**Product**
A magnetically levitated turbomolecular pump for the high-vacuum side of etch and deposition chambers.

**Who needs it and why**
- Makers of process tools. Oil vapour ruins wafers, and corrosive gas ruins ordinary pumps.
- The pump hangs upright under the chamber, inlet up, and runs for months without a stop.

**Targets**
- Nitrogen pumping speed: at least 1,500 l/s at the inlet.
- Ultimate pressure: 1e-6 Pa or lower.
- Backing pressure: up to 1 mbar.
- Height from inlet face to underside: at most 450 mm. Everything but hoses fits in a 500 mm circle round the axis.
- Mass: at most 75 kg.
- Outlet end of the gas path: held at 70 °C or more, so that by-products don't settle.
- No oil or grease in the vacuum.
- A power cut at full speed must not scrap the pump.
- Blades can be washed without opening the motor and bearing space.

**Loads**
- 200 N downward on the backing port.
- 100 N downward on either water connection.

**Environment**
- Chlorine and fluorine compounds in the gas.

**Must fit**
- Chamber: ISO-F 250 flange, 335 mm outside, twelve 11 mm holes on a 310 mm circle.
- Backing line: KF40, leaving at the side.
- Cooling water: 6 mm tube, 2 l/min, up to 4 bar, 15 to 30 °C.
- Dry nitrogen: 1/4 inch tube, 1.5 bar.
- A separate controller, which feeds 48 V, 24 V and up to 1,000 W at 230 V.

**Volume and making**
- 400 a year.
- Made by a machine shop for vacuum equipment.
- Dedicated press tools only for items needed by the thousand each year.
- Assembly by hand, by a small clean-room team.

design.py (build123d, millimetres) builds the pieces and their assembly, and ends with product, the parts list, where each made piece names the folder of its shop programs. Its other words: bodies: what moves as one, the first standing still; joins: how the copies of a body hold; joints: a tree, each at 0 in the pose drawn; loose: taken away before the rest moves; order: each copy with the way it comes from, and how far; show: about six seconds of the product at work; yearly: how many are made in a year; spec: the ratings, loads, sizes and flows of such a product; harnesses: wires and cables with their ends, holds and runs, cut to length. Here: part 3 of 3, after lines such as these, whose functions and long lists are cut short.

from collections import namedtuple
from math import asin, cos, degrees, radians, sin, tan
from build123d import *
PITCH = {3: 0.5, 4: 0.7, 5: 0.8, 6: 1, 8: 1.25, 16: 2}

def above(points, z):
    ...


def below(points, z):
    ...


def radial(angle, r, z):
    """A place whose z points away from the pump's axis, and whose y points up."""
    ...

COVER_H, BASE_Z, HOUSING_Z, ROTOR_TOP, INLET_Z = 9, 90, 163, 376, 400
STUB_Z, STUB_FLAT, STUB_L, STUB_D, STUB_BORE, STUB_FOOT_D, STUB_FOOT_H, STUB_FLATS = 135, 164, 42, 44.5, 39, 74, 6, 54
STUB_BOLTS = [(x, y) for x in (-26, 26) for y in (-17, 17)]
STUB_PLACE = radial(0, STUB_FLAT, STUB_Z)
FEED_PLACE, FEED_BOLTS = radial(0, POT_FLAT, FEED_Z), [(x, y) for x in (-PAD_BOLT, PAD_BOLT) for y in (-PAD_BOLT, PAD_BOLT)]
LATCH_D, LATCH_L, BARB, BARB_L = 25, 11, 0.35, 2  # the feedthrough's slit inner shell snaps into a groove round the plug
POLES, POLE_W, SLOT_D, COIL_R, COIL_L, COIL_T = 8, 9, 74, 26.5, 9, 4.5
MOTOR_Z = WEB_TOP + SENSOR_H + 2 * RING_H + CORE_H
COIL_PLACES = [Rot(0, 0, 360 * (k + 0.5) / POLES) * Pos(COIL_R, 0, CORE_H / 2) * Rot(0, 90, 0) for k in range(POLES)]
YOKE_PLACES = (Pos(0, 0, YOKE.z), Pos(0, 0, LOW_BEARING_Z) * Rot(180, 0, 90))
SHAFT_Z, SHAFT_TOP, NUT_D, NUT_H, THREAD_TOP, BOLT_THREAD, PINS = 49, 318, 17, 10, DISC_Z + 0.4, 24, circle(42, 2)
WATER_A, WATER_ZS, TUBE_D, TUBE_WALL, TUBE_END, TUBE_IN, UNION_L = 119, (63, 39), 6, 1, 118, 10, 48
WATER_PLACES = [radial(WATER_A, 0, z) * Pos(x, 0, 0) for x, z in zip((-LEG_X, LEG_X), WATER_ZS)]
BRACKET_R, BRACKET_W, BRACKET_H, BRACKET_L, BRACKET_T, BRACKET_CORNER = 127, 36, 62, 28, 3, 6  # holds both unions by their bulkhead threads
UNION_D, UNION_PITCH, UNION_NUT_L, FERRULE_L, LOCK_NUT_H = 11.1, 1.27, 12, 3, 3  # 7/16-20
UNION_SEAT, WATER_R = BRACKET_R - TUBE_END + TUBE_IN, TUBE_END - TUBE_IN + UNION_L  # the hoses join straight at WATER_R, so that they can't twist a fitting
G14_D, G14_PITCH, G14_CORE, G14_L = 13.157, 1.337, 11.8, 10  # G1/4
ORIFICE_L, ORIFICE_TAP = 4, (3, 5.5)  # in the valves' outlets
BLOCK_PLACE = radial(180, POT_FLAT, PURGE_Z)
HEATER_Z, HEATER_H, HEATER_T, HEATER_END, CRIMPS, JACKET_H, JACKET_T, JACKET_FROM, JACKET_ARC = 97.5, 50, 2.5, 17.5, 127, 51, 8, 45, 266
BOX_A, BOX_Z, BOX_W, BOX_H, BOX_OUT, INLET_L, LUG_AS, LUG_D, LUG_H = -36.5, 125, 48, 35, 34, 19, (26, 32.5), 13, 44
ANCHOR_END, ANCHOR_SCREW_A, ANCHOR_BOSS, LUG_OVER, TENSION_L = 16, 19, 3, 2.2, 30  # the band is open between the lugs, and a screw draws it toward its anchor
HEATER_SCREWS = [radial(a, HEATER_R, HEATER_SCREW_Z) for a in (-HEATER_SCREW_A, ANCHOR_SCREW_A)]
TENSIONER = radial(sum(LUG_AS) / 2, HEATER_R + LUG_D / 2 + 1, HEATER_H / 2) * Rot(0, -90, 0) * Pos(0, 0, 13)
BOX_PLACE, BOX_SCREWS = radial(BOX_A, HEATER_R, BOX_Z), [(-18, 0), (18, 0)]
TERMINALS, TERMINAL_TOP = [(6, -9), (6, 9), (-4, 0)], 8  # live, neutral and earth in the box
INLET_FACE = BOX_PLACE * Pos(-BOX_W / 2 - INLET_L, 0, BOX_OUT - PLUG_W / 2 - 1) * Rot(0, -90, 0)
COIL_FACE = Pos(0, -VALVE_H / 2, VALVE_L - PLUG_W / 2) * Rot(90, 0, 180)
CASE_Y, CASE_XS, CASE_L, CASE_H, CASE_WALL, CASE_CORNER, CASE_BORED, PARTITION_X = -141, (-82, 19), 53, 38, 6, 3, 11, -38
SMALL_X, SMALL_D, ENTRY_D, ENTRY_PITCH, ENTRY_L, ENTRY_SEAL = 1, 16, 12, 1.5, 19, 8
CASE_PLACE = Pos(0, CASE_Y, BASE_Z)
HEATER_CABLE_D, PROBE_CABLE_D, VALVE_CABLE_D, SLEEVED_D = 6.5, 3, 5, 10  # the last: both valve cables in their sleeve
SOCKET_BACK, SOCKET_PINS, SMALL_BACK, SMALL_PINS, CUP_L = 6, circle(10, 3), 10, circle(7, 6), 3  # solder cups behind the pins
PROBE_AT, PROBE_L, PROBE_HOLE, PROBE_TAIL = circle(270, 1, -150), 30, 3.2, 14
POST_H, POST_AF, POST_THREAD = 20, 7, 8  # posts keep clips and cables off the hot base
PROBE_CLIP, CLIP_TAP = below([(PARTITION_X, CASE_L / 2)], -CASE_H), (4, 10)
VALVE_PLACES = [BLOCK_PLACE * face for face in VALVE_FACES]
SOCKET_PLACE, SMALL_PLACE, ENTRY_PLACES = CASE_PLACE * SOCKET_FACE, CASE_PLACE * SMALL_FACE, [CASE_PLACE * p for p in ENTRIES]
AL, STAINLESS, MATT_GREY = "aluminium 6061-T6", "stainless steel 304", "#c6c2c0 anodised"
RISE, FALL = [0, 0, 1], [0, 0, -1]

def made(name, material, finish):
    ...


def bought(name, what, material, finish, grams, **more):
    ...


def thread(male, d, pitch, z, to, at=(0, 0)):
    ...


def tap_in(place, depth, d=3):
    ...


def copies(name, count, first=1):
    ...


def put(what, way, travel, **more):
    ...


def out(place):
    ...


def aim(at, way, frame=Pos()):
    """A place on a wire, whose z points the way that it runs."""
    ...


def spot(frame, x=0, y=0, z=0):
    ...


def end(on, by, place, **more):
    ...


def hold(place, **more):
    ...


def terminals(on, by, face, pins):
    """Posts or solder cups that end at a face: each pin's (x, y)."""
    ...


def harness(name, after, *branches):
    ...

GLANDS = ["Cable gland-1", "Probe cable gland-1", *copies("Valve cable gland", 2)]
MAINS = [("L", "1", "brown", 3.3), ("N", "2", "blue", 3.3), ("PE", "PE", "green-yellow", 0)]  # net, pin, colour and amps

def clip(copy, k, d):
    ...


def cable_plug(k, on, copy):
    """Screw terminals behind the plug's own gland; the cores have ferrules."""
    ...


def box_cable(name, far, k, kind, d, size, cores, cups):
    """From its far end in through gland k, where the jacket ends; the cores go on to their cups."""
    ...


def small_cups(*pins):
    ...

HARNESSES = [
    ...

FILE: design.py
    harness("Heater box", "Heater inlet-1", {  # comes wired, with thermostat and thermal fuse behind the live post
        "ends": {"inlet": terminals("Heater inlet-1", "solder", INLET_FACE * Pos(0, 0, -INLET_L) * Rot(0, 180, 0), {pin: (0, y / 3) for (_, pin, *_), (_, y) in zip(MAINS, TERMINALS)}),
                 "posts": terminals("Band heater-1", "weld", BOX_PLACE * Pos(0, 0, TERMINAL_TOP), {pin: at for (_, pin, *_), at in zip(MAINS, TERMINALS)})},
        "runs": [["inlet", 32, "posts"]], "wires": [[net, f"inlet.{pin}", f"posts.{pin}", f"0.75 mm2 PTFE 600 V {colour}", amps] for net, pin, colour, amps in MAINS]}),
    harness("Valves", GLANDS[-1], *[
        box_cable(name, cable_plug(k, f"Valve coil-{k}", f"Valve plug-{k}"), k + 1, "2x0.5 PUR cable black", VALVE_CABLE_D, "0.5 mm2",
                  [(f"{name.upper()}_24V", "1", "brown", 0.17), (f"{name.upper()}_0V", "2", "blue", 0.17)], [f"{name} cups.{pin}" for pin in pins]) for name, k, pins in (("purge", 1, (1, 6)), ("vent", 2, (2, 3)))], {
        "ends": {"purge cups": small_cups(1, 6), "vent cups": small_cups(2, 3)},
        "holds": {"pair": hold(aim((95, 123, 43), (0.6, -0.8, 0.25))), "sleeve": hold(aim((112, 96, 50), (0.45, -0.9, 0.15))), "fork": hold(aim((78, -103, 67), (1, 0.35, -0.1))),
                  **{f"clip {k + 1}": clip(f"Cable clip-{k + 1}", k, SLEEVED_D) for k in (0, 1)}},
        "runs": [["purge", 41, "pair"], ["vent", 53, "pair"], {"via": ["pair", 33, "sleeve"], "cover": "ties"},
                 {"via": ["sleeve", 82, spot(radial(WATER_A, BRACKET_R + 14.5, sum(WATER_ZS) / 2)), "clip 1", 104, "clip 2", 43, "fork"], "cover": "shrink"},  # between the two unions
                 ["fork", 46, "purge gland"], ["fork", 48, "vent gland"], ["purge strip", 32, "purge cups"], ["vent strip", 19, "vent cups"]]}),
    harness("Probe", GLANDS[-1], box_cable("probe", end("Temperature probe-1", "lead", below(PROBE_AT, BASE_Z - PROBE_TAIL)[0], after="Temperature probe-1"), 1, "2x0.14 PTFE cable grey", PROBE_CABLE_D,
                                           "0.14 mm2 PTFE", [("PT100_A", "1", "red", 0.001), ("PT100_B", "2", "white", 0.001)], ("cups.4", "cups.5")), {
        "ends": {"cups": small_cups(4, 5)}, "holds": {"clip": clip("Probe cable clip-1", 2, PROBE_CABLE_D)},
        "runs": [["probe", 125, [-90, -72, 42], "clip", 96, spot(CASE_PLACE, -31, -32, -27), "probe gland"], ["probe strip", 45, spot(CASE_PLACE, -12, 26, -17), "cups"]]})]

ON_SHAFT = ["Upper bearing target-1", "Shaft sleeve-1", "Motor magnet-1", "Shaft sleeve-2", "Lower bearing target-1", "Shaft sleeve-3"]
IN_COLUMN = ["Radial sensor-1", "Column spacer-1", "Radial core-1", "Column spacer-2", "Motor stator-1", "Column spacer-3", "Radial core-2", "Column spacer-4", "Radial sensor-2"]
HALVES = copies("Upper stator half", 6) + copies("Middle stator half", 4) + copies("Lower stator half", 4)
OVER_HALVES = ["Top spacer-1"] + [copy for name in ("Upper", "Middle", "Lower") for copy in copies(f"{name} spacer", 2)]
HEATER, VALVE = "mica band heater 338 x 50, 230 V 750 W, earthed, with tensioner, terminal posts in ceramic bushes, thermostat, thermal fuse and plug inlet", "solenoid valve 2/2, flange mounted, 24 V DC 4 W, closed at rest"
SEALS = {"Housing seal": "297x3.5", "Stack ring": "267x4", "Column seal": "110x4", "Cover seal": "97x2.5", "Stub seal": "43x2.5", "Feedthrough seal": "29x2.5", "Block seal": "5x2",
         "Gas inlet seal": "13.5x1.5", "Valve seal": "3x1", "Upper damper ring": "72x2", "Lower damper ring": "47x2", "Preload ring": "41x1.5"}
VENTED = {"Rotor bolt": (16, 80, 160), "Drag stator screw": (6, 50, 13), "Cap screw": (4, 25, 3)}  # thread, length, grams
SCREWS = {"Housing screw": "ISO4762 M8x80", "Column screw": "ISO4762 M6x25", "Stub screw": "ISO4762 M6x16", "Cover screw": "ISO10642 M4x16", "Tie screw": "ISO4762 M5x75",
          "Sensor screw": "ISO7045 M3x8", "Bridge screw": "ISO7045 M3x6", "Feedthrough screw": "ISO4762 M4x12", "Block screw": "ISO4762 M4x12", "Plug screw": "ISO7045 M3x35", "Heater screw": "ISO4762 M5x20",
          "Anchor screw": "ISO4762 M5x16", "Tension screw": "ISO4762 M5x30", "Box screw": "ISO7045 M3x6", "Socket screw": "ISO7045 M3x8", "Socket box screw": "ISO4762 M5x50",
          "Bracket screw": "ISO4762 M5x12", "Clip screw": "ISO4762 M4x10", "Earth screw": "ISO4762 M5x12", "Drive pin": "ISO2338 4x16"}

product = {
    "name": "Magnetically levitated turbomolecular pump DN250",
    "yearly": 400,
    "pieces": {
        **made("Housing", AL, "aluminium"), **made("Base", AL, "#1a1a1f anodised"), **made("Column", AL, "aluminium"), **made("Bottom cover", AL, "aluminium"),
        **made("Heat break", STAINLESS, "stainless"), **made("Drag stator", AL, "aluminium"), **made("Foreline stub", STAINLESS, "stainless"),
        **{k: v for name in ("Upper", "Middle", "Lower") for k, v in (made(f"{name} stator half", "aluminium 5052-H32", "aluminium") | made(f"{name} spacer", AL, "aluminium")).items()},
        **made("Rotor", "aluminium 7075-T6", MATT_GREY), **made("Balance disc", "aluminium 7075-T6", MATT_GREY), **made("Shaft", "alloy steel 42CrMo4", "ground steel"),
        **made("Upper bearing target", "electrical steel NO20", "ground steel"), **made("Lower bearing target", "electrical steel NO20", "ground steel"),
        **made("Top spacer", AL, "aluminium"), **made("Shaft sleeve", "titanium grade 5", "titanium"), **made("Thrust disc", "alloy steel 42CrMo4", "ground steel"),
        **made("Radial core", "electrical steel M270-35A", "#44503f epoxy"), **made("Radial coil", "copper winding", "copper"), **made("Column spacer", AL, "aluminium"),
        **made("Column cap", AL, "aluminium"), **made("Bearing retainer", STAINLESS, "stainless"), **made("Bearing carrier", STAINLESS, "stainless"),

        **made("Axial yoke", "mild steel S235", "nickel"), **made("Axial coil", "copper winding", "copper"), **made("Yoke spacer", AL, "aluminium"),
        **made("Cooling tube", "stainless steel 316", "stainless"), **made("Purge block", AL, "aluminium"), **made("Water bracket", STAINLESS, "stainless"),
        **made("Heater jacket", "silicone", "#b5443a rubber"), **made("Socket box", AL, "#1a1a1f anodised"), **made("Lead bridge", STAINLESS, "stainless"),
        **bought("Motor magnet", "two-pole samarium cobalt rotor 50 x 37 x 66 in a nickel alloy sleeve", "magnet SmCo", "stainless", 485),
        **bought("Motor stator", "potted three-phase stator 90 x 66, 48 V 700 W, 28800 rpm, with thermistor and Hall sensors for speed and angle", "laminated steel and copper in epoxy", "#7a4a2a plastic", 1550),
        **bought("Radial sensor", "potted inductive position sensor ring 90 x 51 x 10, two axes", "iron and copper in epoxy", "#3a2a22 plastic", 170),
        **bought("Axial sensor", "potted inductive position sensor 16, on a flange", "copper in epoxy", "#3a2a22 plastic", 25),
        **bought("Upper touchdown bearing", "dry hybrid ball bearing 55 x 72 x 9, silicon nitride balls", "stainless steel 440C", "ground steel", 75),
        **bought("Lower touchdown bearing", "dry hybrid angular contact bearing 25 x 47 x 12, one of a face-to-face pair with 100 N of preload, matched to 24 wide within 0.01", "stainless steel 440C", "ground steel", 65),
        **bought("Duct liner", "insulating sleeve 6.4 x 6, slit, 78 long", "polyimide", "#b5741f plastic", 0.3),
        **bought("Shaft nut", "precision lock nut M17 x 1, 28 x 10, radial screws", "alloy steel 42CrMo4", "steel", 29, threads=[thread(False, NUT_D, 1, 0, NUT_H)]),
        **bought("Rotor lock washer", "serrated lock washer M16, 17 x 24 x 1.3", "stainless steel 316", "stainless", 2.3),
        **bought("Feedthrough", "hermetic power inlet connector on a 40 square flange, 41 pins in glass, 60 V, three of 2.4 for 17 A and 38 of 1 for 5 A, pins on both sides, snap coupling inside", STAINLESS, "stainless", 130),
        **bought("Spindle plug", "vacuum-side snap-in circular plug with cable grip, 41 gold-plated crimp sockets, three of size 12 and 38 of size 20", "PEEK", "#b9a98c plastic", 22),
        **bought("Water union", "compression bulkhead union for 6 mm tube", "stainless steel 316", "stainless", 25, threads=[thread(True, UNION_D, UNION_PITCH, FERRULE_L, UNION_SEAT)]),
        **bought("Union nut", "compression nut 7/16-20 with ferrules for 6 mm tube", "stainless steel 316", "stainless", 8, threads=[thread(False, UNION_D, UNION_PITCH, FERRULE_L, UNION_NUT_L)]),
        **bought("Bulkhead nut", "bulkhead lock nut 7/16-20", "stainless steel 316", "stainless", 2, threads=[thread(False, UNION_D, UNION_PITCH, 0, LOCK_NUT_H)]),
        **bought("Water plug", "blanking plug for a 6 mm compression fitting", "stainless steel 316", "stainless", 4),
        **bought("Gas inlet", "male connector G1/4 to 1/4 inch tube", "stainless steel 316", "stainless", 30, threads=[thread(True, G14_D, G14_PITCH, 0, -8)]),
        **bought("Valve body", VALVE, "brass", "brass", 40), **bought("Valve coil", VALVE, "PA6 over copper", "black plastic", 60, threads=[tap_in(COIL_FACE, 8)]),
        **{k: v for name, size in (("Purge", "0.05 mm, 36 sccm"), ("Vent", "0.6 mm, 5 slm")) for k, v in bought(
            f"{name} orifice", f"screw-in ruby orifice M3 x 4, sealed thread, {size} at 1.5 bar", "stainless steel 316", "stainless", 0.2, threads=[thread(True, 3, PITCH[3], 0, -ORIFICE_L)]).items()},
        **bought("Valve screw", "pan head screw M3 x 45, supplied with the valve", "steel", "brass", 2.8, threads=[thread(True, 3, PITCH[3], 0, -45)]),
        **bought("Valve plug", "cable plug EN 175301-803 form B", "PA6", "#c4c8c6 plastic", 18), **bought("Valve plug gasket", "plug gasket form B", "silicone", "#c8503c rubber", 1),
        **bought("Band heater", HEATER, "stainless steel sheath, mica", "stainless", 700, threads=[
            *[tap_in(Pos(0, 0, -HEATER_Z) * BOX_PLACE * p, 8) for p in above(BOX_SCREWS, BOX_OUT)], tap_in(TENSIONER * Pos(0, 0, LUG_D - TENSION_L), LUG_D, 5)]),
        **bought("Heater anchor", "anchor strap with barrel bolt for a band clamp, 50 wide", STAINLESS, "stainless", 70),
        **bought("Heater inlet", HEATER, "PA6-GF30 V0", "black plastic", 15, threads=[thread(False, 3, PITCH[3], 0, -10)]),
        **bought("Heater plug", "cable plug EN 175301-803 form A, 2 poles and earth, 250 V 10 A", "PA6-GF30 V0", "black plastic", 24),
        **bought("Heater plug gasket", "plug gasket form A", "silicone", "#e0d0c8 rubber", 1),
        **bought("Heater socket", "flanged circular connector, 2 poles and earth, 250 V 13 A, solder cups in an insulating insert", "aluminium", "#6b6c58 paint", 35),
        **bought("Valve socket", "circular panel connector M16 x 1, 6 pins, 60 V 5 A, solder cups", "brass", "black paint", 15, threads=[thread(True, SMALL_D, 1, 0, -SMALL_BACK)]),
        **{k: v for name, d in (("Cable gland", HEATER_CABLE_D), ("Probe cable gland", PROBE_CABLE_D), ("Valve cable gland", VALVE_CABLE_D)) for k, v in bought(
            name, f"brass cable gland M12 x 1.5, cable 3 to 6.5 mm, IP68, closed on {d} mm", "brass", "black paint", 15, threads=[thread(True, ENTRY_D, ENTRY_PITCH, 0, -CASE_WALL)]).items()},
        **bought("Temperature probe", "temperature probe Pt100, 3 x 30, M8 swivel nut, cable", STAINLESS, "stainless", 12, threads=[thread(True, 8, PITCH[8], 0, -8)]),
        **bought("Earth lug", "bare ring terminal 0.5 to 1.5 mm2, M5", "copper, tinned", "tin", 0.8),
        **bought("Earth lock washer", "spring lock washer M5, DIN 7980, square section, 5.1 x 8.8 x 1.6", "stainless steel 316", "stainless", 0.4),
        **bought("Earth toothed washer", "serrated lock washer M5, DIN 6798 A, 5.3 x 10", "stainless steel 316", "stainless", 0.3),
        **bought("Cable clip", "nylon P-clip 10 mm, 10 wide, M4, black", "PA6", "black plastic", 0.85),
        **bought("Probe cable clip", "nylon P-clip 3 mm, 10 wide, M4, black", "PA6", "black plastic", 0.5),
        **bought("Clip post", "male-female hexagon standoff M4 x 20 + 8, 7 across flats, stainless", STAINLESS, "stainless", 6.5, threads=[
            thread(True, 4, PITCH[4], 0, -POST_THREAD), tap_in(Pos(0, 0, POST_H), CLIP_TAP[1], 4)]),
        **bought("Inlet film", "self-clinging protective film, blue", "LDPE", "#1747b5 plastic", 20),
        **{name: {"bought": f"ORING {size}", "material": "rubber FKM"} for name, size in SEALS.items()},
        **{k: v for name, (d, length, grams) in VENTED.items() for k, v in bought(
            name, f"vented socket cap screw M{d} x {length}, ISO 4762", "stainless steel 316", "stainless", grams, threads=[thread(True, d, PITCH[d], 0, -length)]).items()},
        **{name: {"bought": size, "material": "stainless steel 316", "finish": "stainless"} for name, size in SCREWS.items()},
    },
    "bodies": {"pump": ["Base-1"], "film": ["Inlet film-1"],
               "rotor": ["Rotor-1", "Balance disc-1", "Rotor lock washer-1", "Rotor bolt-1", "Shaft-1", "Thrust disc-1", "Shaft nut-1", *copies("Drive pin", 2), *ON_SHAFT]},
    "joins": [*[[copy, "Shaft-1", "press" if "target" in copy else "glue"] for copy in ON_SHAFT],  # the targets are shrunk on at 135 C
              ["Rotor-1", "Shaft-1", "press"],  # the bolt draws it in
              *[[copy, "Column-1", "glue"] for copy in IN_COLUMN[::2] + ["Cooling tube-1"] + copies("Duct liner", 4)],  # heat-conducting epoxy; a key in a free notch lines the modules up while it sets
              *[[coil, f"Radial core-{k // POLES + 1}", "glue"] for k, coil in enumerate(copies("Radial coil", 2 * POLES))],
              *[[f"Axial coil-{k}", f"Axial yoke-{k}", "glue"] for k in (1, 2)],
              *[[f"Water union-{k}", other, "crimp"] for k in (1, 2) for other in ("Cooling tube-1", f"Water plug-{k}")],  # nuts swage ferrules onto the tubes, and can be undone
              ["Spindle plug-1", "Feedthrough-1", "snap"],
              ["Heater jacket-1", "Band heater-1", "glue"]],  # silicone adhesive
    "joints": [{"name": "spin", "type": "hinge", "on": "pump", "moves": "rotor", "at": [0, 0, MOTOR_Z], "axis": FALL},  # the rotor floats on magnets, and rests on the touchdown bearings when off
               {"name": "uncover", "type": "slide", "on": "pump", "moves": "film", "at": [0, 0, INLET_Z], "axis": RISE, "range": [0, 220], "loose": True}],  # the film is peeled off before the pump is mounted
    "harnesses": HARNESSES,
    "order": [
        put("Column-1", RISE, 10), put(copies("Duct liner", 4), FALL, 110),  # each module's leads are fed down the liners as it goes in
        *[{"group": f"radial core-{n + 1}", "steps": [{"put": [f"Radial core-{n + 1}"]}, *[
            {"put": [coil], "path": [list(Vector(out(p)) * -14), [0, 0, 45]]} for coil, p in zip(copies("Radial coil", POLES, n * POLES + 1), COIL_PLACES)]]} for n in (0, 1)],
        *[put("@" + copy.lower() if "core" in copy else copy, RISE, 200) for copy in IN_COLUMN],
        {"group": "cap", "steps": [{"put": ["Column cap-1"]}, put("Upper damper ring-1", RISE, 20), put("Upper touchdown bearing-1", RISE, 20)]},
        *[put(what, RISE, 40) for what in ("@cap", "Bearing retainer-1", copies("Cap screw", 6))], put("Cooling tube-1", FALL, 110),
        *[put(what, RISE, 250) for what in ("Heat break-1", "Column seal-1", "Base-1")], put(copies("Column screw", 6), FALL, 130),
        {"group": "heater", "steps": [{"put": ["Band heater-1", "Heater inlet-1"]}, put("Heater jacket-1", RISE, 60), put(copies("Box screw", 2), out(BOX_PLACE), 15)]},
        put("@heater", RISE, 250), put("Heater screw-1", out(HEATER_SCREWS[0]), 30), *[put(what, out(HEATER_SCREWS[1]), 30) for what in ("Heater anchor-1", "Anchor screw-1")],
        put("Tension screw-1", out(TENSIONER), 40), *[put(what, RISE, 250) for what in ("Drag stator-1", copies("Drag stator screw", 6), "Housing seal-1")],
        # The targets are ground true on the shaft. The whole rotor is then balanced to G2.5 in two planes, hub and thrust disc, and goes in as one; only disc and nut come off for that, and go back on their marks.
        {"group": "rotor", "steps": [{"put": ["Shaft-1"]}, *[put(copy, FALL, 250) for copy in ON_SHAFT], put(copies("Drive pin", 2), RISE, 20),
                                     *[put(what, RISE, 200) for what in ("Rotor-1", "Balance disc-1", "Rotor lock washer-1", "Rotor bolt-1")]]},
        put("@rotor", RISE, 270),
        {"group": "carrier", "steps": [{"put": ["Bearing carrier-1"]}, put("Preload ring-1", FALL, 30), put(copies("Lower damper ring", 2), FALL, 30), put("Lower touchdown bearing-2", FALL, 30), put("Lower touchdown bearing-1", FALL, 30)]},
        *[{"group": f"yoke {k}", "steps": [{"put": [f"Axial yoke-{k}"]}, put(f"Axial coil-{k}", out(p), 20)]} for k, p in enumerate(YOKE_PLACES, 1)],
        *[put(what, FALL, 110) for what in ("@carrier", "@yoke 2", "Thrust disc-1", "Shaft nut-1", "Yoke spacer-1", "@yoke 1", copies("Tie screw", 4),
                                            "Axial sensor-1", copies("Sensor screw", 2), "Lead bridge-1", copies("Bridge screw", 2))],
        *[put(what, out(FEED_PLACE), 60) for what in ("Feedthrough seal-1", "Feedthrough-1", copies("Feedthrough screw", 4))],
        {"put": ["Spindle plug-1"], "path": [[0, LATCH_L + 1, 0], [0, 0, -45]]},
        *[put(what, out(BLOCK_PLACE), 130) for what in ("Block seal-1", "Purge block-1", copies("Block screw", 2), "Gas inlet seal-1", "Gas inlet-1")],
        *[put(what, FALL, 30) for what in ("Cover seal-1", "Bottom cover-1", copies("Cover screw", 6))],
        *[step for row in range(6, -1, -1) for step in (put(HALVES[2 * row], [0, 1, 0], 160), put(HALVES[2 * row + 1], [0, -1, 0], 160), put(OVER_HALVES[row], RISE, 250))],
        put("Stack ring-1", RISE, 60), put("Housing-1", RISE, 250), put(copies("Housing screw", 12), FALL, 180),
        put("Stub seal-1", out(STUB_PLACE), 30), put("Foreline stub-1", out(STUB_PLACE), 30),
        *[{"put": [f"Stub screw-{k}"], "path": [[0, -18, 0], [2 * x, 0, 0]]} for k, (x, _) in enumerate(STUB_BOLTS, 1)],
        *[put(what, out(VALVE_PLACES[0]), 50) for what in ("Purge orifice-1, Vent orifice-1", copies("Valve seal", 4), "Valve body-1, Valve coil-1", "Valve body-2, Valve coil-2", copies("Valve screw", 4))],
        {"group": "unions", "steps": [{"put": ["Water bracket-1"]}, put(copies("Water union", 2), out(WATER_PLACES[0]), 25),
                                      *[put(copies(name, 2), [-v for v in out(WATER_PLACES[0])], 30) for name in ("Bulkhead nut", "Union nut")]]},
        put("@unions", out(WATER_PLACES[0]), 70), put(copies("Bracket screw", 2), FALL, 100), put(copies("Clip post", 2), FALL, 30),
        {"group": "sockets", "steps": [{"put": ["Socket box-1"]}, put("Heater socket-1, Valve socket-1", out(SOCKET_PLACE), 20), put(copies("Socket screw", 4), out(SOCKET_PLACE), 10),
                                       *[put(copy, out(p), 10) for copy, p in zip(GLANDS, ENTRY_PLACES)]]},
        *[put(what, FALL, 100) for what in ("Earth toothed washer-1", "Earth lug-1", "Earth lock washer-1", "Earth screw-1", "@sockets", copies("Socket box screw", 2), "Temperature probe-1")],
        *[put(what, out(INLET_FACE), travel) for what, travel in (("Heater plug gasket-1", 15), ("Heater plug-1", 15), ("Plug screw-1", 45))],
        *[put(what, FALL, travel) for what, travel in ((copies("Valve plug gasket", 2), 15), (copies("Valve plug", 2), 15), (copies("Plug screw", 2, 2), 45))],
        *[put(what, FALL, 30) for what in ([*copies("Cable clip", 2), "Probe cable clip-1"], copies("Clip screw", 3))],
        put(copies("Water plug", 2), out(WATER_PLACES[0]), 30),
        put("Inlet film-1", RISE, 30)],
    "show": [{"move": {"uncover": 220}, "seconds": 1.5}, {"move": {"spin": 1080}, "seconds": 4.5, "steady": True}],
    "spec": {"mates": [["Housing-1", "ISO-F250 flange", [0, 0, INLET_Z], RISE], ["Foreline stub-1", "KF40 flange", [0, -STUB_FLAT - STUB_L, STUB_Z], [0, -1, 0]]],
             "vacuum": ["Housing-1", "Base-1", "Column-1", "Bottom cover-1", "Foreline stub-1", "Purge block-1", "Feedthrough-1"], "mbar": 7.5e-9, "bake_c": 80,
             "wetted": ["Housing-1", "Rotor-1", "Drag stator-1", "Base-1", "Foreline stub-1", "Balance disc-1", "Rotor lock washer-1", "Rotor bolt-1", *HALVES, *OVER_HALVES,
                        "Stack ring-1", "Column-1", "Column seal-1", "Housing seal-1", "Stub seal-1", *copies("Drag stator screw", 6)], "meets": ["Cl2"],
             "volts": 230, "watts": 1450,  # 750 W of heater at 230 V and 700 W of motor at 48 V, both fed and fused by a separate controller
             "grams": 68000,
             "loads": [{"on": "Foreline stub-1", "newtons": 200, "way": FALL}, {"on": "Water union-2", "newtons": 100, "way": FALL}, {"joint": "spin", "newton_metres": 0.6}],
             "rpm": 28800, "hot": {"Band heater-1": 105, "Heater anchor-1": 80, "Housing-1": 80}, "range_c": [15, 80], "size": [None, None, INLET_Z],
             "flows": [{"of": "process gas", "bar": 0, "in": [0, 100, INLET_Z - 8], "out": [0, -STUB_FLAT - STUB_L + 8, STUB_Z]},
                       {"of": "water", "bar": 4, "bore": 4, **{end: list((p * Pos(0, 0, WATER_R - 2 * TUBE_IN)).position) for end, p in zip(("in", "out"), WATER_PLACES)}}]},  # hoses take the place of the plugs
}
